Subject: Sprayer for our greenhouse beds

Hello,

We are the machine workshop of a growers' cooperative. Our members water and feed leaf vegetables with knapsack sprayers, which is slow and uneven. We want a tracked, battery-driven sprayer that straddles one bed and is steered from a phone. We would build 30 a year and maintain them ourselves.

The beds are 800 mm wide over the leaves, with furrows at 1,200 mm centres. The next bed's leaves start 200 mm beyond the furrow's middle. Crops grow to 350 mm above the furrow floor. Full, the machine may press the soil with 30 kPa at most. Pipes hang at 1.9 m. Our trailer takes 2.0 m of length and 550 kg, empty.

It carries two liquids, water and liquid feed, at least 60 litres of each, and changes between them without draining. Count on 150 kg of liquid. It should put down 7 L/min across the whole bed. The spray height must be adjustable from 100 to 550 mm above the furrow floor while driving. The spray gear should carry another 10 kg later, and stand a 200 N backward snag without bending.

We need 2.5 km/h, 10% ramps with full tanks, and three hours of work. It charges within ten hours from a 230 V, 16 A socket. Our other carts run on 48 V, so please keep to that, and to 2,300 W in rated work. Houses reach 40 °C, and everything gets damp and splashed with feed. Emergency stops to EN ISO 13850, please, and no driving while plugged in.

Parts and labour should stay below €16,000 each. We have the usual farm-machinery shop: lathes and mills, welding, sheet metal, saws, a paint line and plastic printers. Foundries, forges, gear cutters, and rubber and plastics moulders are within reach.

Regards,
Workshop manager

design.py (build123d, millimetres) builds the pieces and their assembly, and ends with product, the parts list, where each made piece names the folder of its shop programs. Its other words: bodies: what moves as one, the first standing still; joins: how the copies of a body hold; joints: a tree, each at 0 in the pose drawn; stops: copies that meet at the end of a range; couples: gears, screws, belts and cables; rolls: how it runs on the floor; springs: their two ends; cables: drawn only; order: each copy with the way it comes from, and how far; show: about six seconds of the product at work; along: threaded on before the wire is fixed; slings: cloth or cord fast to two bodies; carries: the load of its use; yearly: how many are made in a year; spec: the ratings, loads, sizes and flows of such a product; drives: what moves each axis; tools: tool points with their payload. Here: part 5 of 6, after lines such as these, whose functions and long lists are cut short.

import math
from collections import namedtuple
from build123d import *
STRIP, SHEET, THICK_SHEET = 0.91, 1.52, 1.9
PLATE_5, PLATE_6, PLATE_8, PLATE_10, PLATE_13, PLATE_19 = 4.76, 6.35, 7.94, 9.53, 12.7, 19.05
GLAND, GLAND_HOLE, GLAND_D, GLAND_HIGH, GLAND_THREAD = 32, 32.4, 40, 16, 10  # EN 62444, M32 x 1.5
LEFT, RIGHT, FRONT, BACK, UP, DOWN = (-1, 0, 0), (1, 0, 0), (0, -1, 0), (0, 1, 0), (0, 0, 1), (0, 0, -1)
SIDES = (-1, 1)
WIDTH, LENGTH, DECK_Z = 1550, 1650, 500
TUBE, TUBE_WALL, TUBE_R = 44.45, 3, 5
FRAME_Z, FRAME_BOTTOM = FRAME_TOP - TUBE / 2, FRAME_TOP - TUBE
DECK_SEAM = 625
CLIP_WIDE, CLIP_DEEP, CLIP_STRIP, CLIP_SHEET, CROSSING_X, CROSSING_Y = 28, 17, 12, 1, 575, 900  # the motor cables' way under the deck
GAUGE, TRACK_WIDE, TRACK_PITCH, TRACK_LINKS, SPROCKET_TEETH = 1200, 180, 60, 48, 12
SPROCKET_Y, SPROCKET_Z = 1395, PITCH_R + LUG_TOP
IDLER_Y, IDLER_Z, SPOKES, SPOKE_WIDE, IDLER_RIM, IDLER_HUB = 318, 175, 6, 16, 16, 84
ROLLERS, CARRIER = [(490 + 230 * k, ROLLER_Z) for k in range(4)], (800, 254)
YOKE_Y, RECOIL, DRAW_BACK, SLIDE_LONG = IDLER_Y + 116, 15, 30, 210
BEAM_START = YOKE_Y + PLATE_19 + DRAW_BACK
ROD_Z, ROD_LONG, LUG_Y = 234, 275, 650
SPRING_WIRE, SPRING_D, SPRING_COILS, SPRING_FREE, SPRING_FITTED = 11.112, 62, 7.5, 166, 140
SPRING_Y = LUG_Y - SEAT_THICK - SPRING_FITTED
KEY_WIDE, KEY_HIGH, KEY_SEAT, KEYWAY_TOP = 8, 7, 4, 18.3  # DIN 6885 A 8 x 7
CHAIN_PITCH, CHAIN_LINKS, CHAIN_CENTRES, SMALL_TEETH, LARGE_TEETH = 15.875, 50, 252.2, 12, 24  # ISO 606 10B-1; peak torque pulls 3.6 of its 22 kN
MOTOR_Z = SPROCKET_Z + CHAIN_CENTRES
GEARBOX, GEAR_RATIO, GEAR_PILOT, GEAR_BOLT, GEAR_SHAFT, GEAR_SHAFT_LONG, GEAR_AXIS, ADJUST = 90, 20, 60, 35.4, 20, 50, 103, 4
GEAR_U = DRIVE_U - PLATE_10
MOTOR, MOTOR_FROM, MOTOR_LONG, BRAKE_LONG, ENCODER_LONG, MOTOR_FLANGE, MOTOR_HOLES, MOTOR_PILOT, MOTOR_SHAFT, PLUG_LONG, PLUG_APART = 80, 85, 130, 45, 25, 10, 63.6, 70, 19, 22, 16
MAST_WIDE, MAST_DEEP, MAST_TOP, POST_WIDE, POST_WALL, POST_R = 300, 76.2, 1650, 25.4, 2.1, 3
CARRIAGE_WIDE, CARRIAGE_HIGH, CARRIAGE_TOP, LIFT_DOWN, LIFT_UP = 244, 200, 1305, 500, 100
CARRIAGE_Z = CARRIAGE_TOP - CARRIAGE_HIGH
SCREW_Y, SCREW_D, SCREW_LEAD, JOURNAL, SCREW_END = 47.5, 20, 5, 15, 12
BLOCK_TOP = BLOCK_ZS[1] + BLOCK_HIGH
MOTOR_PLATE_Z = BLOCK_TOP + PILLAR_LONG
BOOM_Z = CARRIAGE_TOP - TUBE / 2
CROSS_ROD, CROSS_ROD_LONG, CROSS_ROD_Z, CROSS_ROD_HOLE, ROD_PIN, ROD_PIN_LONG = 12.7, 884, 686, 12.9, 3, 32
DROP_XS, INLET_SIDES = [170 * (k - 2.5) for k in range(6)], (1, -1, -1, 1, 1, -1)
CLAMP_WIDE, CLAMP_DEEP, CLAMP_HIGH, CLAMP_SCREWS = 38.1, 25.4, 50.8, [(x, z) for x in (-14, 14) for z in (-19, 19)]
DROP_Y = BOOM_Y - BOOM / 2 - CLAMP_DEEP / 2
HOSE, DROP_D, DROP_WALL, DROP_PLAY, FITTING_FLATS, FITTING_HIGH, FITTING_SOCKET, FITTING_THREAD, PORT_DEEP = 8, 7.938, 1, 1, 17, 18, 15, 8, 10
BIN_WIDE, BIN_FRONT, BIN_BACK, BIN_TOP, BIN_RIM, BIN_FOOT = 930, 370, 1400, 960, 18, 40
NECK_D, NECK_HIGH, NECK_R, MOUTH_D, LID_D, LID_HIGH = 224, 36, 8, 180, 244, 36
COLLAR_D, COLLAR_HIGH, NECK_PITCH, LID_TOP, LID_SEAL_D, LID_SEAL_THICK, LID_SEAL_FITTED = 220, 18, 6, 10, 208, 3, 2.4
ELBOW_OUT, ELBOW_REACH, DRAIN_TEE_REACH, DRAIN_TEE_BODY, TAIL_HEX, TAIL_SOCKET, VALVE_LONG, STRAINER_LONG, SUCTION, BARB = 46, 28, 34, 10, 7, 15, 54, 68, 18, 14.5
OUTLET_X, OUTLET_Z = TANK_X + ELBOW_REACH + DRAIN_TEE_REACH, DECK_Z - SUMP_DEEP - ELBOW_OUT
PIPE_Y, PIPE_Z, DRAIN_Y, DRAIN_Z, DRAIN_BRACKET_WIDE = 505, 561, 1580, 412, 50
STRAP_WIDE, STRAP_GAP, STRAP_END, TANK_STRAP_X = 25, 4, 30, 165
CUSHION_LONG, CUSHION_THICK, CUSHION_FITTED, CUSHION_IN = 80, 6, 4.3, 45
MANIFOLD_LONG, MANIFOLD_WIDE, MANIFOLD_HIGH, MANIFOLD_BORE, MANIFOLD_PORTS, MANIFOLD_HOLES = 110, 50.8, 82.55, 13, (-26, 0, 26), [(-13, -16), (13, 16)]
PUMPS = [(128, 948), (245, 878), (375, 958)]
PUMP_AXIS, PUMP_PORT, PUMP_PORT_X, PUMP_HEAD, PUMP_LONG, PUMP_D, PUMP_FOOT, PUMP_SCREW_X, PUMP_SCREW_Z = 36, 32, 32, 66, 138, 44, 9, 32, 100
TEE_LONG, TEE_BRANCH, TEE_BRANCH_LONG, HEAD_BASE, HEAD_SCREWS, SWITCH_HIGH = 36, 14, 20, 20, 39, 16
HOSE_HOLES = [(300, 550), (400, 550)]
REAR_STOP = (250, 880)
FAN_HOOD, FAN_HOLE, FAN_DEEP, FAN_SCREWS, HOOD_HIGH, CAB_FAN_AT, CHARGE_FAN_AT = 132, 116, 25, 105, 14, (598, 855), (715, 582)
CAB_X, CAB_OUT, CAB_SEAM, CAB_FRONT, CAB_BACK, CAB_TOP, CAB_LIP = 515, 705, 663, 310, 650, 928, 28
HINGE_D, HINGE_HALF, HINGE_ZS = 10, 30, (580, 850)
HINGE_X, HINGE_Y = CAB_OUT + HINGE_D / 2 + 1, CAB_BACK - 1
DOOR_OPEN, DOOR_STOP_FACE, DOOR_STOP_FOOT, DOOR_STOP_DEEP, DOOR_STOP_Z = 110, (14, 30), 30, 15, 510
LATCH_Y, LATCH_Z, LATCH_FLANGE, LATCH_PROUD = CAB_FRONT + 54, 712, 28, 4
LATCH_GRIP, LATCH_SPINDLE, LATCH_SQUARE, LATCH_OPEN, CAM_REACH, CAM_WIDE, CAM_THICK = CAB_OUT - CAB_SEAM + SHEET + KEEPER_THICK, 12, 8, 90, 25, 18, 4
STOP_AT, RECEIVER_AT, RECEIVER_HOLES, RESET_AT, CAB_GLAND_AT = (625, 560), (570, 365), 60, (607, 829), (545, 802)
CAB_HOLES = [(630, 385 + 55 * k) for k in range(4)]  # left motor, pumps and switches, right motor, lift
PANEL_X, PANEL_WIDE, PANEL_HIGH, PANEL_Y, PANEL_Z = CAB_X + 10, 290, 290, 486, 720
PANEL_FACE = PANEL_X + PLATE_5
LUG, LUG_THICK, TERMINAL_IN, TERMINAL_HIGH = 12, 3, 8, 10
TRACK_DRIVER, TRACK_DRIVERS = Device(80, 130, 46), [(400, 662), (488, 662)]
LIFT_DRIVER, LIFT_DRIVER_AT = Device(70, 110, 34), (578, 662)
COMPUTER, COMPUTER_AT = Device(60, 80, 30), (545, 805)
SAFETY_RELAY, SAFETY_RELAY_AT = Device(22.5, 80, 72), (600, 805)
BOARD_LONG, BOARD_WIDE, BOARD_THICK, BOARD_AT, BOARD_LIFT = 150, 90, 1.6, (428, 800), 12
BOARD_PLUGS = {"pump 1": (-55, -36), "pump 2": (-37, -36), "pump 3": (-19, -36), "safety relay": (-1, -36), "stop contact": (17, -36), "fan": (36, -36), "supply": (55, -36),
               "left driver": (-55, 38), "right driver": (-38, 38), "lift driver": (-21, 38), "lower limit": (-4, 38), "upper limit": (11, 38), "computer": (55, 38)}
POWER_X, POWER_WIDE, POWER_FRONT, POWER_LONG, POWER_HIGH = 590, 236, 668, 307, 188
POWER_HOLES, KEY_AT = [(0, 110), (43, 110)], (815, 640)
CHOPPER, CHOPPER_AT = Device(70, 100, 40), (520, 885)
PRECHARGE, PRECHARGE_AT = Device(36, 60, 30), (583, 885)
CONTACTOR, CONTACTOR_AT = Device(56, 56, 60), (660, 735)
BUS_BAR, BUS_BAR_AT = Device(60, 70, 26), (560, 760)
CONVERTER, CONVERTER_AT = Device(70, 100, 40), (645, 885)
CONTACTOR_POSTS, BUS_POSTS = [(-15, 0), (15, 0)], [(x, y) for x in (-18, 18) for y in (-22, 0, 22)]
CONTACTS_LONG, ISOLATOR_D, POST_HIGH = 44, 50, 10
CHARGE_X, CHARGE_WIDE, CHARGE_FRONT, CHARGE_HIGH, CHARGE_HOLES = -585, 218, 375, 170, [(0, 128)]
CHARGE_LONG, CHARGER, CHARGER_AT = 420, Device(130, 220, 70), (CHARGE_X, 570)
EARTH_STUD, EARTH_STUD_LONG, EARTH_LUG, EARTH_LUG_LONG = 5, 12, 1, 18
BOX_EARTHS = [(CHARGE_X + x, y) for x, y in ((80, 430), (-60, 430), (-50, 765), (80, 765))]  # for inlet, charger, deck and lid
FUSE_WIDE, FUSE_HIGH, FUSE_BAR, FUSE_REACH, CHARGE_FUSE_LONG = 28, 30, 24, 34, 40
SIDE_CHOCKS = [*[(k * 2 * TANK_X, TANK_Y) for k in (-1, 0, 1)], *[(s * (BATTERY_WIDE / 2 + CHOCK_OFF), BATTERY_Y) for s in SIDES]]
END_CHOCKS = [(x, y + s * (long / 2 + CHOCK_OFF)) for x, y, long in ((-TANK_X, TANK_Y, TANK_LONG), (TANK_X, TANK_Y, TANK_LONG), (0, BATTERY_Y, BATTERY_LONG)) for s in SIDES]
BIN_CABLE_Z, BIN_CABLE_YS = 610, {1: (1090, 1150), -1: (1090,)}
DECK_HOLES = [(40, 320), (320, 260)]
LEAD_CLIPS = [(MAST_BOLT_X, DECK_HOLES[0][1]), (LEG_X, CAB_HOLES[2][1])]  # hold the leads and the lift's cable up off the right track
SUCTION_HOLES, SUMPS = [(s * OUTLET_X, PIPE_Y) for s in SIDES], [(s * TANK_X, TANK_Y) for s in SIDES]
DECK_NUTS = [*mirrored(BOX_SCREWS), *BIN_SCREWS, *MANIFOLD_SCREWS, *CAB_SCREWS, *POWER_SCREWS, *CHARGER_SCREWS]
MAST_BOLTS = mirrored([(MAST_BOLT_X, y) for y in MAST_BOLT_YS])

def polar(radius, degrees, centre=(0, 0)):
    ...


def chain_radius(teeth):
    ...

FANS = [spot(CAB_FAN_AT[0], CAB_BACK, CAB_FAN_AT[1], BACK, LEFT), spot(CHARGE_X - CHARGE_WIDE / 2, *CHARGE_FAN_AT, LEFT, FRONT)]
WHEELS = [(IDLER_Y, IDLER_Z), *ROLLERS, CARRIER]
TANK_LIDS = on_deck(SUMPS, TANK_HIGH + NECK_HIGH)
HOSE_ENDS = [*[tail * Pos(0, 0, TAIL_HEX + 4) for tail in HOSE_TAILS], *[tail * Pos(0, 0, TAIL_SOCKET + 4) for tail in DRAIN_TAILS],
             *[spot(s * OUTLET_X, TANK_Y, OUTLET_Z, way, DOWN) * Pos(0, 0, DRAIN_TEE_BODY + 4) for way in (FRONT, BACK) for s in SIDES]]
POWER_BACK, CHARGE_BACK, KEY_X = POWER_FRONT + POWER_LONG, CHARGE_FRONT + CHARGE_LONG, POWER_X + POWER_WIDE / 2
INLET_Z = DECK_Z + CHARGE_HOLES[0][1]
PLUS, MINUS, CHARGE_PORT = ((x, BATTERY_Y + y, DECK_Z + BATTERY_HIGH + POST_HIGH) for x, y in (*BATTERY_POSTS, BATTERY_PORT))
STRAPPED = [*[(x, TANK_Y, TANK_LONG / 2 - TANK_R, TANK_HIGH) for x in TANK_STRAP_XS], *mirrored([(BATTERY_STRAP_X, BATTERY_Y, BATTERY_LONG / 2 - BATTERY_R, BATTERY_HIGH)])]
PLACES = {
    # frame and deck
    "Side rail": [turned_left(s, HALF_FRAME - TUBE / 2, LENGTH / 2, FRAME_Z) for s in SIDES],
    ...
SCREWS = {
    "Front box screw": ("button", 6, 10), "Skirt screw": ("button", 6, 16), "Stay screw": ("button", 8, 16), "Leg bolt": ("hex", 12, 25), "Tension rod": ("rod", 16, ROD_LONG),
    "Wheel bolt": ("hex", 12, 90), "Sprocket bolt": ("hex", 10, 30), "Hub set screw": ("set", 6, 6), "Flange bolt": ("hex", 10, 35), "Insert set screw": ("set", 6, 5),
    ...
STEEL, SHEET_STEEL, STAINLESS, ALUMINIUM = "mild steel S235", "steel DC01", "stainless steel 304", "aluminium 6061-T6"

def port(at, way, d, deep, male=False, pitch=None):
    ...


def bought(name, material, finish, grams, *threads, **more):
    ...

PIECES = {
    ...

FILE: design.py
    **{name: bought("large washer ISO 7093 M6", STAINLESS, "stainless steel", 3) for name in ("Manifold washer", "Strap washer", "Latch washer")},
    "Cross rod pin": bought("spring pin ISO 8752 3 x 32", "stainless spring steel 301", "stainless steel", 1.1),
    "Charger": bought("sealed lithium charger, input 230 V 5 A with its own fuse, output 58.4 V 15 A", "aluminium", "aluminium", 3000),
    "Charge socket": bought("mains inlet 230 V 16 A, two poles and earth, IP67, with cap", "PA6 V0", "#701010 plastic", 30, port((0, 0, 0), DOWN, GLAND, 11.9, True, 1.5)),
    "Socket shell": bought("mains inlet's back shell, with terminals, cord grip and two pilot contacts that a plug opens", "PA6 V0", "black plastic", 40, port((0, 0, 0), UP, GLAND, 12, pitch=1.5)),
}


# ================================================================ bodies, joins and joints
def copies(*names, part=0, of=1):
    """The copies of these pieces, or the part-th of so many equal shares of each."""
    found = []
    for name in names:
        share = len(PLACES[name]) // of
        found += [f"{name}-{k + 1}" for k in range(part * share, (part + 1) * share)]
    return found


def paired(first, second, how):
    """Joins each of the first copies to its share's copy of the second."""
    first, second = (copies(x) if isinstance(x, str) else x for x in (first, second))
    return [[copy, second[k * len(second) // len(first)], how] for k, copy in enumerate(first)]


def crossed(first, second, how):
    return [[a, b, how] for a in first for b in second]


def deck_under(points):
    return ["Front deck-1" if y < DECK_SEAM else "Rear deck-1" for _, y in points]


HANDS = ("left", "right")
WHEEL_NAMES = ["idler", *[f"roller {k + 1}" for k in range(len(ROLLERS))], "carrier roller"]
WHEEL_COPIES = [copy for k in range(2) for copy in copies("Idler", "Roller", part=k, of=2)]
WHEEL_COUNT = len(WHEEL_COPIES)
HUB_COPIES, AXLE_COPIES, BOLT_COPIES = ([copy for k in range(2) for copy in copies(*names, part=k, of=2)] for names in (("Idler hub", "Roller"), ("Idler axle", "Axle"), ("Idler bolt", "Wheel bolt")))

LID_OFF = 360 * (NECK_HIGH - COLLAR_HIGH + 1) / NECK_PITCH

BODIES = {
    "frame": ["Front tube-1"],
    "carriage": copies("Runner", "Carriage", "Runner screw", "Nut bracket", "Wing screw", "Ball nut", "Ball nut screw", "Boom plate", "Boom screw", "Saddle", "Saddle screw", "Neck", "Boom", "Hanger",
                       "Saddle plug", "Boom plug", "Hanger plug", "Cross rod", "Cross rod pin", "Boom block", "Back plate", "Clamp screw", "Inlet fitting", "Port plug", "Drop fitting", "Drop tube", "Nozzle holder", "Pinch screw", "Nozzle bracket",
                       "Bracket screw", "Nozzle body", "Nozzle fitting", "Nozzle nut", "Nozzle tip", "Tip seal"),
    "lift screw": copies("Ball screw", "Foot bearing inner", "Thrust bearing inner", "Screw lock nut", "Coupling", "Coupling screw", "Lift motor shaft"),
    "door": copies("Door", "Hinge socket", "Latch housing", "Latch nut"),
    "latch": copies("Latch spindle", "Latch cam", "Latch washer", "Latch screw"),
}
JOINTS = [
    {"name": "lift", "type": "slide", "on": "frame", "moves": "carriage", "at": [0, SCREW_Y, BOOM_Z], "axis": UP, "range": [-LIFT_DOWN, LIFT_UP]},
    {"name": "lift screw", "type": "hinge", "on": "frame", "moves": "lift screw", "at": [0, SCREW_Y, BLOCK_TOP], "axis": UP},
    {"name": "door", "type": "hinge", "on": "frame", "moves": "door", "at": [HINGE_X, HINGE_Y, HINGE_ZS[0]], "axis": UP, "range": [0, DOOR_OPEN], "after": {"latch": LATCH_OPEN}},
    {"name": "latch", "type": "hinge", "on": "door", "moves": "latch", "at": [CAB_OUT, LATCH_Y, LATCH_Z], "axis": RIGHT, "range": [0, LATCH_OPEN], "holds_by": copies("Latch spindle", "Latch housing")},
]
STOPS = [{"joint": "lift", "at": -LIFT_DOWN, "between": ["Carriage-1", "Buffer-1"]}, {"joint": "lift", "at": LIFT_UP, "between": ["Carriage-1", "Buffer-3"]},
         {"joint": "door", "at": DOOR_OPEN, "between": ["Door-1", "Door stop-1"]}, *[{"joint": "latch", "at": at, "between": copies("Latch spindle", "Latch housing")} for at in (0, LATCH_OPEN)]]
COUPLES = [{"follows": "lift screw", "drive": "lift", "ratio": -360 / SCREW_LEAD, "between": ["Ball screw-1", "Ball nut-1"], "unit": True}]
# The stepper's 2 N m would push far more than 300 N; its driver's current is set for that, and for 600 N at the peak.
DRIVES = [{"joint": "lift", "by": ["Lift motor-1", "Lift motor shaft-1"], "rated": 300, "peak": 600, "speed": 50, "brake": True}]
SPRINGS = []

for k, (s, hand) in enumerate(zip(SIDES, HANDS)):
    own, x, n = {"part": k, "of": 2}, s * GAUGE / 2, k + 1
    track, gear, rotor, fork, lid = (f"{hand} {what}" for what in ("track", "gearbox", "rotor", "recoil", "lid"))
    BODIES[track] = copies("Sprocket", "Sprocket hub", "Sprocket shaft", "Sprocket bolt", "Hub key", "Chain wheel key", "Hub set screw", "Flange insert", "Insert set screw",
                           "Hub spacer", "Large chain wheel", "Large wheel set screw", **own)
    BODIES[gear] = copies("Gearbox shaft", "Small chain wheel", "Small wheel set screw", **own)
    BODIES[rotor] = copies("Motor rotor", "Gearbox input", **own)
    BODIES[lid] = copies("Tank lid", "Tank lid seal", "Breather valve", **own)
    BODIES[fork] = [*copies("Fork slide", "Yoke", "Fork arm", "Tension rod", "Rod nut", "Rod lock nut", "Idler axle", "Idler spacer", "Idler bolt", **own), copies("Spring seat", **own)[0],
                    *copies("Axle spacer", "Wheel bearing inner", "Wheel washer", "Wheel nut", part=k * len(WHEELS), of=WHEEL_COUNT)]
    JOINTS += [
        {"name": track, "type": "hinge", "on": "frame", "moves": track, "at": [x, SPROCKET_Y, SPROCKET_Z], "axis": RIGHT},
        {"name": gear, "type": "hinge", "on": "frame", "moves": gear, "at": [x + s * GEAR_U, SPROCKET_Y, MOTOR_Z], "axis": RIGHT},
        {"name": rotor, "type": "hinge", "on": "frame", "moves": rotor, "at": [x + s * (GEAR_U - GEAR_AXIS), SPROCKET_Y - MOTOR_FROM, MOTOR_Z], "axis": BACK},
        {"name": fork, "type": "slide", "on": "frame", "moves": fork, "at": [x, BEAM_START, IDLER_Z], "axis": BACK, "range": [0, RECOIL]},
        {"name": lid, "type": "screw", "on": "frame", "moves": lid, "at": list(TANK_LIDS[k].position), "axis": UP, "pitch": NECK_PITCH, "range": [0, LID_OFF], "comes_out": True},
    ]
    STOPS += [{"joint": fork, "at": 0, "between": [f"Rod nut-{2 * n}", f"Spring lug-{n}"]}, {"joint": fork, "at": RECOIL, "between": copies("Spring seat", **own)}]
    for valve, number, stem, ends in ((f"{hand} valve", n, UP, [-90, 0]), (f"{hand} drain", n + 2, DOWN, [0, 90])):
        pair, middle = [f"Valve plug-{number}", f"Valve body-{number}"], PLACES["Valve body"][number - 1] * Pos(0, 0, VALVE_LONG / 2)
        BODIES[valve] = pair[:1]
        JOINTS += [{"name": valve, "type": "hinge", "on": "frame", "moves": valve, "at": list(middle.position), "axis": stem, "range": ends, "holds_by": pair}]
        STOPS += [{"joint": valve, "at": at, "between": pair} for at in ends]
    SPRINGS += [{"copy": f"Recoil spring-{n}", "from": ["frame", [x, SPRING_Y + SPRING_FITTED, ROD_Z]], "to": [fork, [x, SPRING_Y, ROD_Z]]}]
    COUPLES += [
        {"follows": gear, "drive": track, "between": [f"Small chain wheel-{n}", f"Large chain wheel-{n}"], "belt": f"Drive chain-{n}"},
        {"follows": rotor, "drive": gear, "ratio": GEAR_RATIO, "between": [f"Gearbox input-{n}", f"Gearbox shaft-{n}"], "unit": True},
    ]
    DRIVES += [{"joint": track, "by": [f"Track motor-{n}", f"Motor rotor-{n}"], "rated": 110, "peak": 220, "speed": 450, "brake": True}]
    for w, (what, at) in enumerate(zip(WHEEL_NAMES, WHEELS), k * len(WHEELS)):
        wheel = f"{hand} {what}"
        BODIES[wheel] = [WHEEL_COPIES[w], *copies("Wheel bearing outer", "Circlip", "Inner lip seal", "Outer lip seal", part=w, of=WHEEL_COUNT)]
        JOINTS += [{"name": wheel, "type": "hinge", "on": fork if what == "idler" else "frame", "moves": wheel, "at": [x, *at], "axis": RIGHT}]
        COUPLES += [{"follows": wheel, "drive": track, "between": [WHEEL_COPIES[w], f"Sprocket-{n}"], "belt": f"Rubber track-{n}"}]
    BODIES[f"{hand} idler"] += copies("Idler hub", "Idler sleeve", **own)

# Welds are MIG fillets on tube and plate, TIG stitches on sheet, TIG seams round the cabinet and the chain cases, spot welds on the straps, and hot-plate welds on the tanks.
# Frame pads and leg pads are bolted together in the jig while they are welded. Pipe threads without an O-ring get sealing tape.
JOINS = [
    *crossed(copies("Front tube", "Cross tube"), copies("Side rail"), "weld"),
    *crossed(copies("Mast stringer") + copies("Stringer")[:2], ["Front tube-1", "Cross tube-1"], "weld"),
    *crossed(copies("Stringer")[2:], copies("Cross tube")[:2], "weld"),
    *paired("Frame pad", copies("Cross tube")[:2], "weld"), *paired("Cable clip", [*copies("Stringer")[2:6], "Cross tube-1", "Cross tube-1", "Mast stringer-2", "Stringer-2"], "weld"),
    *paired("Crush sleeve", ["Front tube-1" if y < TUBE else f"Mast stringer-{1 + (x > 0)}" for x, y in MAST_BOLTS], "weld"),
    *crossed(copies("Front deck", "Rear deck"), copies("Side rail") + ["Cross tube-1"], "weld"),
    ["Front deck-1", "Front tube-1", "weld"], *crossed(["Rear deck-1"], copies("Cross tube")[1:] + copies("Stringer")[2:], "weld"),
    *paired("Deck nut", deck_under(DECK_NUTS), "press"),
    *paired(copies("Front box left", "Front box right"), "Skirt", "weld"), *paired(copies("Front box left", "Front box right"), "Front box end", "weld"),
    *[join for a, b in (("Inner side plate", "Track beam"), ("Outer side plate", "Track beam"), ("Spring lug", "Inner side plate"), ("Spring lug", "Outer side plate"), ("Stub", "Inner side plate"),
                        ("Leg", "Stub"), ("Leg pad", "Leg"), ("Skirt stay", "Outer side plate"), ("Fork slide", "Yoke"), ("Fork arm", "Yoke"),
                        ("Post", "Mast foot"), ("Post", "Spine"), ("Rail seat", "Spine"), ("Gusset", "Post"), ("Gusset", "Mast foot"), ("Post", "Sill"), ("Post", "Head strip"), ("Cap top", "Cap"),
                        ("Saddle", "Boom plate"), ("Neck", "Saddle"), ("Neck", "Boom"), ("Hanger", "Boom"), ("Chock", deck_under(SIDE_CHOCKS + END_CHOCKS)), ("Cabinet roof", "Cabinet"), ("Cabinet floor", "Cabinet"),
                        ("Hinge pin", "Cabinet"), ("Door jamb", "Cabinet"), ("Hinge socket", "Door"), ("Power box end", "Power box"), ("Charger box end", "Charger box"),
                        ("Drive stub", "Outer side plate"), ("Drive pad", "Drive stub"), ("Jack lug", "Drive plate"), ("Guard lug", copies("Leg")[1::2]), ("Case flange", "Chain case"), ("Door stop", "Cabinet"),
                        ("Drain bracket", ["Cross tube-3"]), ("Spade bolt", copies("Tank strap", "Battery strap")), ("Outlet elbow", copies("Tank left", "Tank right")),
                        ("Filler neck", copies("Tank left", "Tank right"))) for join in paired(a, b, "weld")],
    *crossed(copies("Bin front", "Bin rear"), copies("Bin left", "Bin right"), "weld"),
    *paired("Idler hub", "Idler", "press"), *paired("Wheel bearing inner", AXLE_COPIES, "press"), *paired("Circlip", HUB_COPIES, "snap"),
    *[join for ring in ("Wheel bearing outer", "Inner lip seal", "Outer lip seal") for join in paired(ring, HUB_COPIES, "press")],
    *paired("Foot bearing inner", "Ball screw", "press"),  # a push fit, in which the screw's foot can slide
    *[join for plug, tube in (("Side rail plug", "Side rail"), ("Leg plug", "Leg"), ("Beam plug", "Track beam"), ("Saddle plug", "Saddle"), ("Boom plug", "Boom"), ("Hanger plug", "Hanger"))
      for join in paired(plug, tube, "press")],
    *paired("Apron nut", "Apron", "press"), *paired("Receiver nut", "Cabinet roof", "press"), *paired("Lid nut", copies("Power box end", "Charger box end"), "press"),
    *paired("Earth stud", [*["Charger box-1"] * len(BOX_EARTHS), "Rear deck-1", "Charger box lid-1"], "press"), *paired("Pump nut", "Bin front", "press"), *paired("Cross rod pin", "Cross rod", "press"),
    *paired("Panel standoff", "Cabinet", "press"), *paired("Board standoff", "Heat plate", "press"),
    *paired("Guard nut", "Mud guard", "press"), *paired("Hood nut", copies("Cabinet", "Charger box"), "press"), *paired("Tank lid seal", "Tank lid", "press"),
    *paired("Power box gasket", "Power box lid", "glue"), *paired("Charger box gasket", "Charger box lid", "glue"),
    *paired("Case gasket", "Drive plate", "glue"), *paired("Door seal", "Cabinet", "glue"), *paired("Strap cushion", copies("Tank strap", "Battery strap"), "glue"),
    *paired("Rivet nut", "Post", "crimp"), *paired("Skirt nut", "Side rail", "crimp"), *paired("Nozzle holder", "Cross rod", "clamp"),
    *paired("Hose clip", copies("Hose tail", "Drain tail", "Drain tee", "Drain tee"), "clamp"),
    *paired("Drop tube", "Drop fitting", "crimp"), *paired("Drop tube", "Nozzle fitting", "crimp"),  # the fitting's nut swages a ferrule onto the tube
]


# ================================================================ order of assembly
def put(what, way=None, travel=60):
    """One step; what is a piece's name or a list of copies."""
    what = copies(what) if isinstance(what, str) else what
    return [{"put": what, "from": list(way), "travel": travel} if way else {"put": what}]


def steer(what, *path):
    """One step by several straight moves, given from its place outward."""
    return [{"put": copies(what) if isinstance(what, str) else what, "path": [list(move) for move in path]}]


def fit(what, travel=None, against=False):
    """Steps that bring each copy in along its own z."""
    steps = {}
    for copy in copies(what) if isinstance(what, str) else what:
        name, _, number = copy.rpartition("-")
        way = Plane(PLACES[name][int(number) - 1]).z_dir * (-1 if against else 1)
        steps.setdefault(tuple(round(v, 4) for v in way), []).append(copy)
    return [step for way, found in steps.items() for step in put(found, way, travel or (SCREWS[name][2] + 3 if name in SCREWS else 30))]


def group(name, *steps):
    return [{"group": name, "steps": [step for some in steps for step in some]}]


def lay(name, way, travel):
    return put([f"@{name}"], way, travel)


def wheel_steps(w, out):
    own, side = {"part": w, "of": WHEEL_COUNT}, {"part": w // len(WHEELS), "of": 2}
    first, second = (put(list(rings), out, 80) for rings in zip(copies("Wheel bearing inner", **own), copies("Wheel bearing outer", **own)))
    if HUB_COPIES[w] != WHEEL_COPIES[w]:
        first = [*fit([HUB_COPIES[w]], 70, against=True), *first, *fit(copies("Idler sleeve", "Idler spacer", **side), 70)]
    return group(f"wheel {w + 1}", put([WHEEL_COPIES[w]]), first, second, fit(copies("Circlip", **own), 15), fit(copies("Inner lip seal", **own), 15),
                 fit([AXLE_COPIES[w]], 90, against=True), fit(copies("Axle spacer", **own), 20), fit(copies("Outer lip seal", **own), 15))


def track_unit_steps(k):
    hand, out, inboard = HANDS[k], (SIDES[k], 0, 0), (-SIDES[k], 0, 0)

    def mine(*names):
        return copies(*names, part=k, of=2)

    def wheel(w, way):
        own = {"part": k * len(WHEELS) + w, "of": WHEEL_COUNT}
        return [*wheel_steps(own["part"], out), *lay(f"wheel {own['part'] + 1}", way, 160), *fit(copies("Wheel washer", **own), 10), *fit([BOLT_COPIES[own["part"]]]), *fit(copies("Wheel nut", **own))]

    unit = {"part": 2 * k + 1, "of": 4}
    nuts, lock_nuts, seats = mine("Rod nut"), mine("Rod lock nut"), mine("Spring seat")
    return group(
        f"{hand} track unit",
        put(mine("Track beam")), put(mine("Inner side plate"), inboard), put(mine("Outer side plate"), out), put(mine("Spring lug"), UP), put(mine("Stub"), inboard), put(mine("Leg"), inboard),
        put(mine("Leg pad"), UP), put(mine("Guard lug"), BACK), put(mine("Drive stub"), out), put(mine("Skirt stay"), out), put(mine("Drive pad"), out, 100), fit(mine("Leg plug", "Beam plug")),
        *[wheel(w, DOWN) for w in range(1, len(WHEELS) - 1)], wheel(len(WHEELS) - 1, UP),
        group(f"{hand} fork", put(mine("Yoke")), put(mine("Fork slide"), BACK), put(mine("Fork arm"), FRONT), put(mine("Tension rod"), BACK, 30), put(lock_nuts[:1], BACK, 270), put(lock_nuts[1:2], BACK, 250),
              put(nuts[:1], BACK, 240), put(seats[:1], BACK, 220), put(mine("Recoil spring"), BACK, 220), put(seats[1:], BACK, 140), wheel(0, FRONT)),
        lay(f"{hand} fork", FRONT, 260), put(nuts[1:], BACK, 45), put(lock_nuts[2:], BACK, 30),
        fit(copies("Flange bolt", **unit)),
        group(f"{hand} sprocket", put(mine("Sprocket hub")), put(mine("Sprocket"), inboard), fit(mine("Sprocket bolt"))), lay(f"{hand} sprocket", BACK, 260),
        put(mine("Hub spacer")[1:], inboard), put(copies("Flange housing", "Flange insert", **unit), inboard), fit(copies("Flange nut", **unit)),
        group(f"{hand} shaft", put(mine("Sprocket shaft")), put(mine("Hub key"), UP, 20)), lay(f"{hand} shaft", out, 230),
        put(mine("Hub spacer")[:1], out, 110), fit(mine("Hub set screw"), 12), fit(copies("Insert set screw", **unit), 10))


def drive_steps(k):
    hand, out, inboard, unit = HANDS[k], (SIDES[k], 0, 0), (-SIDES[k], 0, 0), {"part": 2 * k, "of": 4}

    def mine(*names):
        return copies(*names, part=k, of=2)

    return [
        *group(f"{hand} drive", put(mine("Drive plate")), put(mine("Jack lug"), BACK),
               put(copies("Flange housing", "Flange insert", **unit), inboard), fit(copies("Flange bolt", **unit)), fit(copies("Flange nut", **unit)),
               group(f"{hand} guard", put(mine("Mud guard")), fit(mine("Guard nut"), 10)), lay(f"{hand} guard", inboard, 60), fit(mine("Guard screw")),
               group(f"{hand} gearmotor", put(mine("Gearbox", "Gearbox shaft", "Gearbox input")), put(mine("Track motor", "Motor rotor"), FRONT), fit(mine("Motor screw"), 220),
                     put(mine("Swing plate"), out), fit(mine("Gearbox bolt"))),
               lay(f"{hand} gearmotor", inboard, 260), fit(mine("Swing washer"), 10), fit(mine("Swing bolt")), fit(mine("Jack nut")), fit(mine("Jack screw"))),
        *lay(f"{hand} drive", out, 300), *fit(mine("Drive washer"), 10), *fit(mine("Drive bolt")), *fit(mine("Guard bolt")), *fit(copies("Insert set screw", **unit), 10),
        *steer(mine("Chain wheel key"), (0, 0, KEY_SEAT + 0.5), Vector(out) * 90), *put(mine("Large chain wheel", "Small chain wheel"), out, 90),
        *[step for name, teeth in (("Large wheel set screw", LARGE_TEETH), ("Small wheel set screw", SMALL_TEETH))
          for step in steer(mine(name), Plane(PLACES[name][k]).z_dir * chain_radius(teeth), Vector(out) * 90)],
        {"put": mine("Drive chain"), "in_place": "threaded"},  # and closed by its connecting link
        *put(mine("Case gasket"), out, 90), *group(f"{hand} case", put(mine("Chain case")), put(mine("Case flange"), inboard)), *lay(f"{hand} case", out, 90), *fit(mine("Case screw"))]


def drop_steps(k):
    def mine(*names):
        return copies(*names, part=k, of=len(DROP_XS))

    name = f"drop {k + 1}"
    return [*group(name, put(mine("Nozzle holder")), put(mine("Nozzle bracket"), FRONT), fit(mine("Bracket screw")), put(mine("Nozzle body"), UP), fit(mine("Nozzle nut"), 40),
                   group(f"tip {k + 1}", put(mine("Nozzle tip")), put(mine("Tip seal"), UP)), lay(f"tip {k + 1}", DOWN, 60),
                   fit(mine("Nozzle fitting")), put(mine("Drop tube"), UP), put(mine("Drop fitting"), UP), put(mine("Boom block"), UP), fit(mine("Inlet fitting", "Port plug"))),
            *lay(name, FRONT, 60)]


def pump_steps(k):
    def mine(*names):
        return copies(*names, part=k, of=len(PUMPS))

    name = f"pump {k + 1}"
    return [*group(name, put(mine("Pump motor", "Pump head", "Pump switch")), fit(mine("Head screw")), fit(mine("Pump tee", "Pump fitting"))), *lay(name, FRONT, 70)]


def strap_steps(k):
    name, strap = f"strap {k + 1}", copies("Tank strap", "Battery strap")[k]
    front, rear = copies("Spade bolt", part=k, of=len(STRAPPED))
    return [*group(name, put([strap]), put(copies("Strap cushion", part=k, of=len(STRAPPED)), DOWN), put([front], FRONT), put([rear], BACK)), *lay(name, UP, 500)]


def gland_steps(which, inner, *path):
    """Glands and their nuts; inner is the one of the two that lies inside the box, and comes in by that path."""
    return [step for name in ("Box gland", "Box gland nut") for found in [[f"{name}-{k}" for k in which]] for step in (steer(found, *path) if name == inner else fit(found))]


def end_steps(k):
    end, name = copies("Power box end", "Charger box end")[k], f"box end {k + 1}"
    return [*group(name, put([end]), fit(copies("Lid nut", part=k, of=4), 10, against=True)), *lay(name, (0, SIDES[k % 2], 0), 60)]


def earth_steps(*numbers):
    return [step for name in ("Earth lug", "Earth nut") for step in fit([f"{name}-{k}" for k in numbers])]


def skirt_steps(k):
    def mine(*names):
        return copies(*names, part=k, of=2)

    name, out = f"{HANDS[k]} skirt", (SIDES[k], 0, 0)
    return [*group(name, put(f"Front box {HANDS[k]}"), put(mine("Front box end"), (-SIDES[k], 0, 0)), put(mine("Skirt"), out)), *lay(name, out, 420)]


FIRST, SECOND = {"part": 0, "of": 2}, {"part": 1, "of": 2}
LOW_RAIL_SCREWS = [copy for copy, place in zip(copies("Rail screw"), PLACES["Rail screw"]) if place.position.Z < CARRIAGE_Z]
DECK_NUT_COPIES = {sheet: [nut for nut, under in zip(copies("Deck nut"), deck_under(DECK_NUTS)) if under == sheet] for sheet in copies("Front deck", "Rear deck")}
ORDER = [
    *put("Front tube"), *put(copies("Mast stringer") + copies("Stringer")[:2], BACK), *put(["Cross tube-1"], BACK), *put(copies("Stringer")[2:], BACK), *put(copies("Cross tube")[1:2], BACK),
    *put(["Side rail-1"], LEFT), *put(["Side rail-2"], RIGHT), *put(["Cross tube-3"], BACK), *put(copies("Frame pad", "Cable clip", "Drain bracket"), DOWN), *put("Crush sleeve", UP),
    *group("front deck", put("Front deck"), fit(DECK_NUT_COPIES["Front deck-1"], 10)), *lay("front deck", UP, 60),
    *group("rear deck", put("Rear deck"), fit(DECK_NUT_COPIES["Rear deck-1"], 10), fit(["Earth stud-5"], 15, against=True)), *lay("rear deck", UP, 60),
    *put("Chock", UP), *fit("Deck grommet", 10), *fit("Side rail plug"), *fit("Skirt nut"),
    *track_unit_steps(0), *lay("left track unit", DOWN, 100), *track_unit_steps(1), *lay("right track unit", DOWN, 100),
    *[step for k, s in enumerate(SIDES) for step in steer(copies("Leg washer", part=k, of=2), (0, 0, -6), (-s * 150, 0, 0))], *fit("Leg bolt"),
    {"put": copies("Rubber track"), "in_place": "wound"},  # each is levered on from outboard, with the frame on stands and the idler drawn back
    *drive_steps(0), *drive_steps(1),
    *group("mast", put("Spine"), put("Rail seat", FRONT), put(["Post-1"], LEFT), put(["Post-2"], RIGHT), put("Mast foot", DOWN), put("Gusset", BACK), put(copies("Sill", "Head strip"), FRONT)),
    *lay("mast", UP, 60), *fit("Mast bolt"), *fit("Mast washer"), *fit("Mast nut"),
    *put(copies("Rail", "Runner"), FRONT, 100), *fit(LOW_RAIL_SCREWS),
    {**fit([copy for copy in copies("Rail screw") if copy not in LOW_RAIL_SCREWS])[0], "aside": {runner: [0, 0, -LIFT_DOWN] for runner in copies("Runner")}}, *fit("Limit switch", 60),
    *group("screw drive", put(copies("Ball screw", "Ball nut")), put("Nut bracket", UP, 380), fit("Ball nut screw"),
           put(["Bearing cover-1"], DOWN), *[put(copies("Foot bearing inner", "Foot bearing outer", **one), DOWN) for one in (FIRST, SECOND)], put(["Bearing block-1"], DOWN), fit(copies("Cover screw", **FIRST)),
           put(["Bearing block-2"], UP, 80), put(copies("Thrust bearing inner", "Thrust bearing outer", **FIRST), UP), put(copies("Thrust bearing inner", "Thrust bearing outer", **SECOND), UP),
           put("Screw lock nut", UP), put(["Bearing cover-2"], UP), fit(copies("Cover screw", **SECOND)), fit("Buffer", 15), put("Coupling", UP), put("Pillar", UP), put("Motor plate", UP), fit("Pillar screw")),
    *lay("screw drive", FRONT, 100), *fit("Block screw"),
    *put(copies("Lift motor", "Lift motor shaft"), UP, 100), *fit("Lift motor screw"), *fit("Coupling screw", 15),
    *put("Carriage", FRONT), *fit("Runner screw"), *fit("Wing screw"),
    *group("apron", put("Apron"), fit("Apron nut", 10)), *steer(["@apron"], (0, 0, 30), (0, -60, 0)), *fit("Apron screw"),
    *group("boom", put("Saddle"), put("Boom plate", BACK), put("Neck", FRONT), put("Boom", FRONT), put("Hanger", DOWN), fit(copies("Saddle plug", "Boom plug", "Hanger plug"))),
    *lay("boom", FRONT, 60), *fit("Boom screw"),
    *put(copies("Lower bellows", "Upper bellows"), FRONT, 21), *fit("Bellows screw"), *fit("Saddle screw"),
    *fit("Rivet nut"), *group("cap", put("Cap"), put("Cap top", UP)), *lay("cap", UP, 150), *fit("Cap screw"),
    *[step for k in range(len(DROP_XS)) for step in drop_steps(k)], *put("Back plate", UP), *fit("Clamp screw"),
    *put("Cross rod", RIGHT, CROSS_ROD_LONG + 10), *fit("Cross rod pin", ROD_PIN_LONG + 3), *fit("Pinch screw"),
    *put("Battery", UP), *fit(copies("Main fuse", "Charge fuse")), *fit("Terminal bolt"),
    *[step for n, hand in enumerate(HANDS, 1) for step in (
        *group(f"{hand} tank", put(f"Tank {hand}"), fit([f"Outlet elbow-{n}", f"Filler neck-{n}"])), *lay(f"{hand} tank", UP, 150), *put([f"Drain tee-{n}"], (SIDES[n - 1], 0, 0), 30),
        *group(f"{hand} lid", put([f"Tank lid-{n}"]), put([f"Tank lid seal-{n}"], DOWN), fit([f"Breather valve-{n}"])), *lay(f"{hand} lid", UP, 60))],
    *[step for k in range(len(STRAPPED)) for step in strap_steps(k)], *fit("Strap washer"), *fit("Strap nut"),
    # Strainers and valves are screwed to the manifold on the bench, where they swing free, and come out with it.
    *group("manifold", put("Manifold"), fit("Strainer"), fit(copies("Valve body", "Valve plug", **FIRST)), fit("Hose tail"), fit("Manifold fitting")),
    *lay("manifold", UP, 480), *fit("Manifold washer"), *fit("Manifold screw"),
    *put(copies("Valve body", "Valve plug", **SECOND), BACK, 90), *fit("Drain tail"), *fit("Hose clip"),
    *group("bin", put("Bin front"), fit("Pump nut", 10), put("Bin left", LEFT), put("Bin right", RIGHT), put("Bin rear", BACK), fit("Bin grommet", 10), fit(["Stop button-2"]), fit(["Stop contacts-2"]),
           *[pump_steps(k) for k in range(len(PUMPS))], fit("Pump screw", 80)),
    *lay("bin", UP, 500), *fit("Bin screw"),
    *group("cabinet", put("Cabinet"), fit("Panel standoff", 15, against=True), fit(copies("Hood nut", **FIRST), 10), put("Cabinet floor", DOWN),
           group("roof", put("Cabinet roof"), fit("Receiver nut", 10)), lay("roof", UP, 60), put("Door jamb", RIGHT), put(copies("Hinge pin", "Door stop"), BACK), put("Door seal", RIGHT),
           gland_steps((1, 2, 3, 4), "Box gland nut", (0, 0, 40), (200, 0, 0)), fit(["Stop button-1", "Reset button-1", "Gland-1", "Receiver-1"]), fit("Receiver screw"), steer("Gland nut", (0, 50, 0), (200, 0, 0)),
           group("panel", put("Heat plate"), fit("Board standoff", 15, against=True), put(copies("Track driver", "Lift driver", "Computer", "Safety relay", "Control board"), RIGHT), fit("Device screw"), fit("Board screw")),
           lay("panel", RIGHT, 220), fit("Panel screw", 200), steer(["Stop contacts-1"], (0, 0, -35), (120, 0, 0)), steer("Reset contacts", (0, 35, 0), (140, 0, 0)),
           fit("Keeper screw"), *[steer(name, (0, 50, 0), (200, 0, 0)) for name in ("Latch keeper", "Keeper nut")],
           gland_steps((5, 6), "Box gland", (0, -12, 0), (0, 0, -50), (0, -30, 0), (200, 0, 0)), fit(["Cabinet fan-1", "Louvre-1"]), fit(copies("Hood screw", **FIRST))),
    *lay("cabinet", UP, 480), *steer("Cabinet screw", (0, 0, 40), (0, 15, 0), (200, 0, 0)),
    *group("power box", put("Power box"), end_steps(0), end_steps(1),
           gland_steps((7, 8), "Box gland", (0, 40, 0), (0, 0, 150)), gland_steps((9, 10), "Box gland nut", (0, -40, 0), (0, 0, 150))),
    *group("charger box", put("Charger box"), fit(copies("Earth stud")[:4], 15, against=True), fit(copies("Hood nut", **SECOND), 10), end_steps(2), end_steps(3),
           gland_steps((11,), "Box gland nut", (0, -40, 0), (0, 0, 150)), fit("Charge socket"), fit("Socket shell"), earth_steps(1, 2, 3, 4),
           fit(["Charger fan-1", "Louvre-2"]), fit(copies("Hood screw", **SECOND))),
    *lay("power box", RIGHT, 260), *lay("charger box", UP, 200), *earth_steps(5),
    *put(copies("Brake chopper", "Precharge relay", "Contactor", "Bus bar", "Converter", "Charger"), UP, 200), *fit("Lug screw"), *steer("Isolator", (-40, 0, 0), (0, 0, 120)), *fit("Isolator nut"),
    *group("power lid", put("Power box lid"), fit("Power box gasket")), *steer(["@power lid"], (0, 0, 40), (260, 0, 0)),
    *group("charger lid", put("Charger box lid"), fit(["Earth stud-6"], 15, against=True), earth_steps(6), fit("Charger box gasket")), *lay("charger lid", UP, 60), *fit("Lid washer"), *fit("Lid screw"),
    *group("door", put("Door"), put("Hinge socket", RIGHT), fit(copies("Latch housing", "Latch spindle"), 60), fit("Latch nut", 60), put("Latch cam", LEFT), fit("Latch washer"), fit("Latch screw")),
    *steer(["@door"], (0, 0, 20), (80, 0, 0)),
    *skirt_steps(0), *skirt_steps(1), *fit("Skirt screw"), *fit("Stay screw"), *fit("Front box screw"),
]


# ================================================================ hoses and cables
HOSE_WHITE, JACKET, JACKET_RED = "white plastic", "black rubber", "red rubber"


def station(body, at, way):
    return [body, [round(v, 1) for v in at], [round(v, 3) for v in Vector(way).normalized()]]

def cable(d, *corners, finish=JACKET, bend=6):
    """A cable that lies fast on the frame in straight runs, with its corners rounded over so many diameters at most."""
    points = [Vector(corner) for corner in corners]
    legs = [b - a for a, b in zip(points, points[1:])]
    room = [leg.length * (0.95 if k in (0, len(legs) - 1) else 0.48) for k, leg in enumerate(legs)]
    through = [station("frame", points[0], legs[0])]
    for k, (corner, before, after) in enumerate(zip(points[1:], legs, legs[1:])):
        back = min(room[k], room[k + 1], bend * d)
        through += [station("frame", corner - before.normalized() * back, before), station("frame", corner + after.normalized() * back, after)]
    return {"d": d, "finish": finish, "through": [*through, station("frame", points[-1], legs[-1])]}


def hose(d, start, points, end, carried=0, finish=HOSE_WHITE):
    """A hose that hangs in a free curve; start and end are each a place and a way, and its first points go with the carriage."""
    places = [Vector(point) for point in (start[0], *points, end[0])]
    ways = [start[1], *[(b - a).normalized() + (c - b).normalized() for a, b, c in zip(places, places[1:], places[2:])], end[1]]
    return {"d": d, "finish": finish, "through": [station("carriage" if k < carried else "frame", at, way) for k, (at, way) in enumerate(zip(places, ways))]}


def spliced(*lengths):
    return {**lengths[0], "through": [*lengths[0]["through"], *[at for length in lengths[1:] for at in length["through"][1:]]]}


PUMP_Y = BIN_FRONT - PUMP_AXIS
BOOM_INLETS = [((x + s * (CLAMP_WIDE / 2 + FITTING_HIGH), DROP_Y, BOOM_Z), (s, 0, 0)) for x, s in zip(DROP_XS, INLET_SIDES)]
TEE_RUNS = [((x - PUMP_PORT_X - TEE_LONG, PUMP_Y, z - PUMP_PORT), RIGHT) for x, z in PUMPS]
TEE_BRANCHES = [((x - PUMP_PORT_X - TEE_BRANCH, PUMP_Y, z - PUMP_PORT + TEE_BRANCH_LONG), DOWN) for x, z in PUMPS]
PUMP_INLETS = [((x + PUMP_PORT_X + FITTING_HIGH, PUMP_Y, z - PUMP_PORT), RIGHT) for x, z in PUMPS]
MANIFOLD_TOP = DECK_Z + MANIFOLD_HIGH + FITTING_HIGH
MANIFOLD_OUTLETS = [((x, PIPE_Y, MANIFOLD_TOP), DOWN) for x in MANIFOLD_PORTS]
BIN_HOSE_HOLES = [((x, BIN_FRONT, z), BACK) for x, z in HOSE_HOLES]

# Each pump feeds two drops, one on either side of the mast; each hose is at least 30 longer than its way at the top of the stroke.
HOSES = [
    hose(HOSE, BOOM_INLETS[0], [(-360, -79, 1265), (-460, 175, 915), (-400, 250, 890), (-150, 285, 915), (100, 285, 992), (280, 318, 1000)], TEE_BRANCHES[2], 2),
    hose(HOSE, BOOM_INLETS[1], [(-340, -70, 1238), (-395, 170, 935), (-300, 262, 890), (-100, 275, 920), (90, 275, 965), (180, 312, 935)], TEE_BRANCHES[1], 2),
    hose(HOSE, BOOM_INLETS[2], [(-190, -65, 1232), (-235, 170, 975), (-130, 275, 945), (0, 310, 975), (55, 328, 982)], TEE_BRANCHES[0], 2),
    hose(HOSE, BOOM_INLETS[3], [(205, -55, 1200), (205, 175, 1020), (100, 255, 915), (25, 275, 900), (20, 315, 910)], TEE_RUNS[0], 2),
    hose(HOSE, BOOM_INLETS[4], [(338, -45, 1165), (230, 160, 1110), (180, 230, 950), (135, 280, 860)], TEE_RUNS[1], 2),
    hose(HOSE, BOOM_INLETS[5], [(330, -60, 1223), (230, 175, 1040), (200, 235, 1030), (215, 310, 950)], TEE_RUNS[2], 2),
    spliced(hose(HOSE, PUMP_INLETS[0], [(218, 305, 895), (240, 280, 820), (255, 285, 700), (290, 315, 586)], BIN_HOSE_HOLES[0]),
            hose(HOSE, BIN_HOSE_HOLES[0], [(270, 425, 575), (100, 465, 649), (MANIFOLD_PORTS[1] + 25, PIPE_Y - 5, 654)], MANIFOLD_OUTLETS[1])),
    spliced(hose(HOSE, PUMP_INLETS[1], [(345, 325, 800), (365, 318, 680), (392, 320, 590)], BIN_HOSE_HOLES[1]),
            hose(HOSE, BIN_HOSE_HOLES[1], [(370, 440, 585), (200, 470, 644), (MANIFOLD_PORTS[2] + 30, PIPE_Y, 639)], MANIFOLD_OUTLETS[2])),
    hose(HOSE, PUMP_INLETS[2], [(476, 315, 875), (405, 298, 797), (330, 290, 880), (375, 300, 970), (410, 365, 990), (370, 440, 900), (150, 480, 740), (MANIFOLD_PORTS[0] + 25, PIPE_Y, 684)], MANIFOLD_OUTLETS[0]),
    # From under each sump one hose rises to the tank's valve, and one falls to its drain cock at the rear
    *[cable(SUCTION, tee.position, (*hole, OUTLET_Z), (*hole, PIPE_Z), valve.position, finish="clear", bend=3.2) for tee, hole, valve in zip(HOSE_ENDS[4:], SUCTION_HOLES, HOSE_ENDS)],
    *[cable(SUCTION, tee.position, tee.position + (0, 200, 0), cock.position - (0, 150, 0), cock.position, finish="clear") for tee, cock in zip(HOSE_ENDS[6:], HOSE_ENDS[2:])],
]

# Each lid hangs on a cord from its tank's outer strap
TETHERS = [{"d": 2, "finish": HOSE_WHITE, "through": [
    station(f"{hand} lid", lid.position + (0, 0, LID_TOP + 1), BACK), station(f"{hand} lid", lid.position + (0, LID_D / 2, LID_TOP + 2), BACK),
    station("frame", lid.position + (s * 70, 195, 3 - NECK_HIGH), (s, 0, 0)), station("frame", lid.position + (s * TANK_STRAP_X, 100, CUSHION_FITTED + 2 - NECK_HIGH), (s, -1, 0))]}
    for s, hand, lid in zip(SIDES, HANDS, TANK_LIDS)]

# Rails
#   48 V, 100 A: battery > main fuse on its plus post > isolator > contactor > distribution block, in 16 mm2 single cores; from there a fused branch to each driver
#     (40 A on 2 x 6 mm2 for a track, 7.5 A on 2 x 1 mm2 for the lift), and the brake chopper, which takes the 243 J of a stop from full speed.
#     The precharge relay bridges the contactor only while the safety relay feeds it, and then closes it.
#   24 V, 10 A: converter, fed behind the isolator > control board > limit switches, cabinet fan and safety relay; and > the safety relay's contacts.
#   5 V, 2 A: the control board's regulator > its controller, the computer and the receiver.
#   230 V, 5 A: mains inlet, fed by a cord with a 30 mA residual-current plug > charger, with its own fuse, and the charger box's fan.
#   Protective earth, 2.5 mm2: inlet > a stud of its own in the charger box; from three more studs there > the charger's case, the deck with the frame, and the lid.
#   58.4 V, 15 A: charger > 20 A fuse on the battery's charging port, in 2 x 2.5 mm2.
# Loads
#   Track motors: a track driver each (30 A, 60 A peak), by a 13 mm cable of 4 x 6 mm2; encoder and brake by a 6 mm feedback cable; a gland for each motor.
#   Lift motor, its brake and its encoder: lift driver, by one 8 mm hybrid cable down the back of the mast.
#   Pumps: three MOSFET outputs of the control board, 5 mm twin leads. Limit switches: two inputs of the control board, 4 mm leads.
#   Drivers: speed or step, direction and enable from the control board, and a ready line back to it; if one falls, the board drops the safety relay.
#   Computer: encoder counts, currents and faults of all three drivers over CAN; serial line to the board. Receiver: to the computer.
#   Both stop buttons and the mains inlet's pilot contacts lie in series in the safety relay's two channels, so nothing moves while a plug is in; the reset button restarts it.
#   Its four contacts cut: 1, precharge relay and contactor; 2, the pumps, so that the anti-drip valves shut; 3, the drivers' first torque-off channel;
#   4, their second channel and the 24 V of all three brakes, which fall in whatever the drivers and the controller do.
MOTOR_CABLE, FEED, HEAVY, POWER, FEEDBACK, LEAD, SIGNAL, EARTH_WIRE = 13, 12, 8, 8, 6, 5, 4, 3.5
UNDER_DECK, IN_CLIP, DUCT_X = FRAME_BOTTOM - 24, FRAME_BOTTOM - CLIP_DEEP / 2, 645
LEAD_LANES, UPPER_ROW, LOWER_ROW = [LEAD * n for n in (0, 2, 1, -1, -2)], IN_CLIP + 4.5, IN_CLIP - 3  # in a clip, the leads lie side by side over the lift's cable


def panel_plug(device, at, end, across=0):
    return PANEL_FACE + device.high + TERMINAL_HIGH, at[0] + across, at[1] + end * (device.long / 2 - TERMINAL_IN)


def board_plug(name):
    return PANEL_X + BOARD_LIFT + BOARD_THICK, BOARD_AT[0] + BOARD_PLUGS[name][0], BOARD_AT[1] + BOARD_PLUGS[name][1]


def deck_plug(device, at, end, across=0):
    return at[0] + across, at[1] + end * (device.long / 2 - TERMINAL_IN), DECK_Z + SHEET + device.high + TERMINAL_HIGH


def post(device, at, which):
    return at[0] + which[0], at[1] + which[1], DECK_Z + SHEET + device.high + POST_HIGH


def above(point, z):
    return point[0], point[1], z


def before(point, x=DUCT_X):
    return x, point[1], point[2]


def jumper(d, start, end, x):
    return cable(d, start, before(start, x), before(end, x), end)


def in_bundle(centre, k, count):
    """The place of one of several cables in a grommet."""
    return polar(7, 360 * k / count, centre) if count > 1 else centre


def over_track(lane, z, gland):
    """Through the clip beside the right track, and under the motor cables to a gland in the cabinet's floor."""
    (x, y), low = LEAD_CLIPS[1], z - UPPER_ROW + UNDER_DECK
    return [(x - 50, y + lane, z), (x + 30, y + lane, z), (x + 70, y + lane, low), above(gland, low)]


def lug_end(number):
    """The mouth of that earth lug, and the corner in front of it."""
    return [tuple((PLACES["Earth lug"][number - 1] * Pos(0, -EARTH_LUG_LONG - ahead, 2.5)).position) for ahead in (0, 20)]


def earth_wire(*corners):
    return cable(EARTH_WIRE, *corners, finish="#9acd32 plastic")


def into_cabinet(hole, u, v, rear=715, front=590):
    """The straight way through a pair of glands from the power box, u and v off their middle."""
    return [(POWER_X + POWER_HOLES[hole][0] + u, y, DECK_Z + POWER_HOLES[hole][1] + v) for y in (rear, front)]


DRIVERS = [(TRACK_DRIVER, TRACK_DRIVERS[0]), (TRACK_DRIVER, TRACK_DRIVERS[1]), (LIFT_DRIVER, LIFT_DRIVER_AT)]
RELAY_TOP, RELAY_BOTTOM = ([panel_plug(SAFETY_RELAY, SAFETY_RELAY_AT, end, across) for across in (-7.5, -2.5, 2.5, 7.5)] for end in (1, -1))
FUSE_OUT, CHARGE_PLUG = (PLUS[0], PLUS[1] - FUSE_REACH, PLUS[2] + FUSE_HIGH), above(CHARGE_PORT, CHARGE_PORT[2] + CHARGE_FUSE_LONG)
FEED_PLUGS, STOP_PLUGS, BUS_PLUGS = ([panel_plug(*driver, 1, across) for driver in DRIVERS] for across in (22, 4, -8))
PRECHARGE_PLUGS = [deck_plug(PRECHARGE, PRECHARGE_AT, -1, across) for across in (-12, -4, 4, 12)]
CONVERTER_OUTS, CHOPPER_PLUG = [deck_plug(CONVERTER, CONVERTER_AT, 1, across) for across in (0, -20)], deck_plug(CHOPPER, CHOPPER_AT, -1)
CHARGER_IN, CHARGER_EARTH, CHARGER_FAN = (deck_plug(CHARGER, CHARGER_AT, -1, across) for across in (0, -50, -20))
COIL, BUS_TOP, SHELL_Y = (CONTACTOR_AT[0] - CONTACTOR.wide / 2, CONTACTOR_AT[1], 530), DECK_Z + SHEET + BUS_BAR.high, CHARGE_FRONT + THICK_SHEET + CONTACTS_LONG
BRANCHES = [(BUS_BAR_AT[0], BUS_BAR_AT[1] + y, BUS_TOP) for y in (8, 26, -10, -26)]  # left, right, lift, chopper
FAN_PLUGS = [tuple((fan * Pos(0, 0, -FAN_DEEP)).position) for fan in (FANS[0] * Pos(-40, 0), FANS[1])]
REAR_STOP_Y, LEFT_GROMMET_Y = BIN_BACK - SHEET - CONTACTS_LONG, BIN_CABLE_YS[-1][0]
CONTACTOR_OUT, CONTACTOR_IN = (post(CONTACTOR, CONTACTOR_AT, which) for which in CONTACTOR_POSTS)
BUS_PLUS, BUS_MINUS, BUS_RETURN = (post(BUS_BAR, BUS_BAR_AT, BUS_POSTS[k]) for k in (0, 5, 4))
ISOLATOR_X = KEY_X - SHEET - CONTACTS_LONG
MINUS_X, PLUS_X = (POWER_X - x for x, _ in POWER_HOLES)
LIFT_PLUG = (0, MAST_DEEP + 11, MOTOR_PLATE_Z + PLATE_10 + 40)
GLAND_X, GLAND_Z = CAB_GLAND_AT

CABLES = [
    *HOSES,
    *TETHERS,
    cable(HEAVY, FUSE_OUT, above(FUSE_OUT, 820), (330, BIN_CABLE_YS[1][0], 820), (330, BIN_CABLE_YS[1][0], BIN_CABLE_Z), (PLUS_X, BIN_CABLE_YS[1][0], BIN_CABLE_Z), (PLUS_X, 915, BIN_CABLE_Z),
          (PLUS_X, KEY_AT[0] + 12, KEY_AT[1]), (ISOLATOR_X, KEY_AT[0] + 12, KEY_AT[1]), finish=JACKET_RED),
    cable(HEAVY, MINUS, above(MINUS, 800), (360, BIN_CABLE_YS[1][1], 800), (360, BIN_CABLE_YS[1][1], BIN_CABLE_Z), (MINUS_X, BIN_CABLE_YS[1][1], BIN_CABLE_Z), (MINUS_X, 900, BIN_CABLE_Z), above(BUS_MINUS, BIN_CABLE_Z), BUS_MINUS),
    cable(HEAVY, (CONTACTOR_IN[0], KEY_AT[0] - ISOLATOR_D / 2, KEY_AT[1]), above(CONTACTOR_IN, KEY_AT[1]), CONTACTOR_IN, finish=JACKET_RED),
    cable(HEAVY, CONTACTOR_OUT, above(CONTACTOR_OUT, 650), above(BUS_PLUS, 650), BUS_PLUS, finish=JACKET_RED),
    cable(LEAD, (ISOLATOR_X, KEY_AT[0] - 10, KEY_AT[1]), (ISOLATOR_X - 35, KEY_AT[0] - 10, KEY_AT[1]), above(deck_plug(CONVERTER, CONVERTER_AT, -1), 590), deck_plug(CONVERTER, CONVERTER_AT, -1), finish=JACKET_RED),
    cable(LEAD, BUS_RETURN, above(BUS_RETURN, 580), above(deck_plug(CONVERTER, CONVERTER_AT, -1, -20), 580), deck_plug(CONVERTER, CONVERTER_AT, -1, -20)),
    cable(FEEDBACK, CONVERTER_OUTS[0], above(CONVERTER_OUTS[0], 595), (635, 790, 595), *into_cabinet(1, 5, -6, 750), before(board_plug("supply"), DUCT_X + 7), board_plug("supply")),
    cable(LEAD, CONVERTER_OUTS[1], above(CONVERTER_OUTS[1], 618), *into_cabinet(0, 4, 8, front=610), (DUCT_X, 610, 700), before(RELAY_TOP[3]), RELAY_TOP[3]),
    cable(SIGNAL, PRECHARGE_PLUGS[0], above(PRECHARGE_PLUGS[0], 626), *into_cabinet(1, 1, 9, front=RELAY_BOTTOM[2][1]), before(RELAY_BOTTOM[2], DUCT_X - 8), RELAY_BOTTOM[2]),
    cable(SIGNAL, PRECHARGE_PLUGS[1], above(PRECHARGE_PLUGS[1], 565), (605, 810, 550), (605, *COIL[1:]), COIL),
    *[cable(SIGNAL, plug, above(plug, z - 4), (x, 805, z - 4), (x, y + 7, z - 4), finish=JACKET_RED) for plug, (x, y, z) in zip(PRECHARGE_PLUGS[2:], (CONTACTOR_OUT, CONTACTOR_IN))],
    cable(POWER, BRANCHES[3], above(BRANCHES[3], 575), (500, 745, 580), above(CHOPPER_PLUG, 585), CHOPPER_PLUG),
    cable(FEED, BRANCHES[0], above(BRANCHES[0], 610), *into_cabinet(0, -5, 0, 697), (DUCT_X, 480, 650), before(FEED_PLUGS[0]), FEED_PLUGS[0]),
    cable(FEED, BRANCHES[1], above(BRANCHES[1], 608), *into_cabinet(1, -5, 0, 735), before(FEED_PLUGS[1], 632), FEED_PLUGS[1]),
    cable(FEEDBACK, BRANCHES[2], above(BRANCHES[2], 570), *into_cabinet(0, 6, -5, 705, 605), before(FEED_PLUGS[2], 610), FEED_PLUGS[2]),
    *[jumper(SIGNAL, board_plug(name), panel_plug(*driver, 1, -20), 604) for driver, name in zip(DRIVERS, ("left driver", "right driver", "lift driver"))],
    *[jumper(LEAD, RELAY_BOTTOM[3], plug, 640) for plug in STOP_PLUGS],
    *[jumper(SIGNAL, start, end, 612) for start, end in zip(BUS_PLUGS, [*BUS_PLUGS[1:], panel_plug(COMPUTER, COMPUTER_AT, -1)])],
    cable(SIGNAL, board_plug("fan"), before(board_plug("fan"), 625), (FAN_PLUGS[0][0], 590, FAN_PLUGS[0][2]), FAN_PLUGS[0]),
    jumper(SIGNAL, board_plug("safety relay"), RELAY_BOTTOM[0], DUCT_X - 10),
    jumper(LEAD, board_plug("stop contact"), RELAY_BOTTOM[1], DUCT_X + 5),
    jumper(SIGNAL, board_plug("computer"), panel_plug(COMPUTER, COMPUTER_AT, 1, -10), 590),
    cable(SIGNAL, (*RECEIVER_AT, CAB_TOP - 10), (*RECEIVER_AT, 875), (595, 480, 875), before(panel_plug(COMPUTER, COMPUTER_AT, 1, 10), 595), panel_plug(COMPUTER, COMPUTER_AT, 1, 10)),
    cable(SIGNAL, (*STOP_AT, CAB_TOP - THICK_SHEET - CONTACTS_LONG), (*STOP_AT, 860), before(RELAY_TOP[0], DUCT_X - 10), RELAY_TOP[0]),
    cable(SIGNAL, (RESET_AT[0], CAB_FRONT + SHEET + CONTACTS_LONG, RESET_AT[1]), (RESET_AT[0], 400, RESET_AT[1]), (DUCT_X, 480, RELAY_TOP[1][2]), before(RELAY_TOP[1]), RELAY_TOP[1]),
    cable(LEAD, (REAR_STOP[0], REAR_STOP_Y, REAR_STOP[1]), (REAR_STOP[0], 1300, REAR_STOP[1]), (436, 1300, 935), (436, 440, 935), (440, 400, 975), (462, 350, 975),
          (505, 255, 850), (GLAND_X, 255, GLAND_Z), (GLAND_X, 340, GLAND_Z), (580, 375, 790), (DUCT_X + 7, 470, 820), before(RELAY_TOP[2], DUCT_X + 7), RELAY_TOP[2]),
    cable(POWER, (CHARGE_X, SHELL_Y, INLET_Z), above(CHARGER_IN, INLET_Z), CHARGER_IN),
    cable(LEAD, CHARGER_FAN, above(CHARGER_FAN, 610), (CHARGER_FAN[0], 665, 610), before(FAN_PLUGS[1], CHARGER_FAN[0] - 20), FAN_PLUGS[1]),
    earth_wire((CHARGE_X + 12, SHELL_Y, INLET_Z), (CHARGE_X + 12, 440, INLET_Z), (BOX_EARTHS[0][0], 440, 570), above(lug_end(1)[1], 540), *lug_end(1)[::-1]),
    earth_wire(*lug_end(2), above(lug_end(2)[1], 610), above(CHARGER_EARTH, 610), CHARGER_EARTH),
    earth_wire(*lug_end(3), above(lug_end(3)[1], 545), (CHARGE_X, 740, INLET_Z - 8), (CHARGE_X, 850, INLET_Z - 8), above(lug_end(5)[1], 545), *lug_end(5)[::-1]),
    earth_wire(*lug_end(4), above(lug_end(4)[1], 545), (BOX_EARTHS[3][0], 560, 560), (BOX_EARTHS[3][0], 560, 610), (BOX_EARTHS[3][0], 680, 620), (BOX_EARTHS[3][0], 680, lug_end(6)[0][2]), lug_end(6)[0]),
    cable(POWER, deck_plug(CHARGER, CHARGER_AT, 1), above(deck_plug(CHARGER, CHARGER_AT, 1), INLET_Z), (CHARGE_X, 900, INLET_Z), (CHARGE_X, LEFT_GROMMET_Y, BIN_CABLE_Z),
          (-330, LEFT_GROMMET_Y, BIN_CABLE_Z), (-330, LEFT_GROMMET_Y, 830), above(CHARGE_PLUG, 830), CHARGE_PLUG),
    cable(LEAD, (CHARGE_X, SHELL_Y, INLET_Z + 8), (CHARGE_X, 900, INLET_Z + 8), (CHARGE_X, LEFT_GROMMET_Y, BIN_CABLE_Z + 8), (-400, LEFT_GROMMET_Y, BIN_CABLE_Z + 8),
          (-400, REAR_STOP_Y + 15, REAR_STOP[1]), (REAR_STOP[0] - 17, REAR_STOP_Y + 15, REAR_STOP[1])),
    # The lift's cable lies in a coil on the deck, to the right of the mast.
    cable(POWER, LIFT_PLUG, above(LIFT_PLUG, 640), (0, 260, 505), (200, 240, 505), *[(*polar(70, 70 - 60 * k, (245, 165)), 505 + 1.5 * k) for k in range(12)],
          (*DECK_HOLES[1], 570), (*DECK_HOLES[1], LOWER_ROW), *over_track(0, LOWER_ROW, CAB_HOLES[3]), (*CAB_HOLES[3], 555), before(panel_plug(*DRIVERS[2], -1, -20), CAB_HOLES[3][0]), panel_plug(*DRIVERS[2], -1, -20)),
]
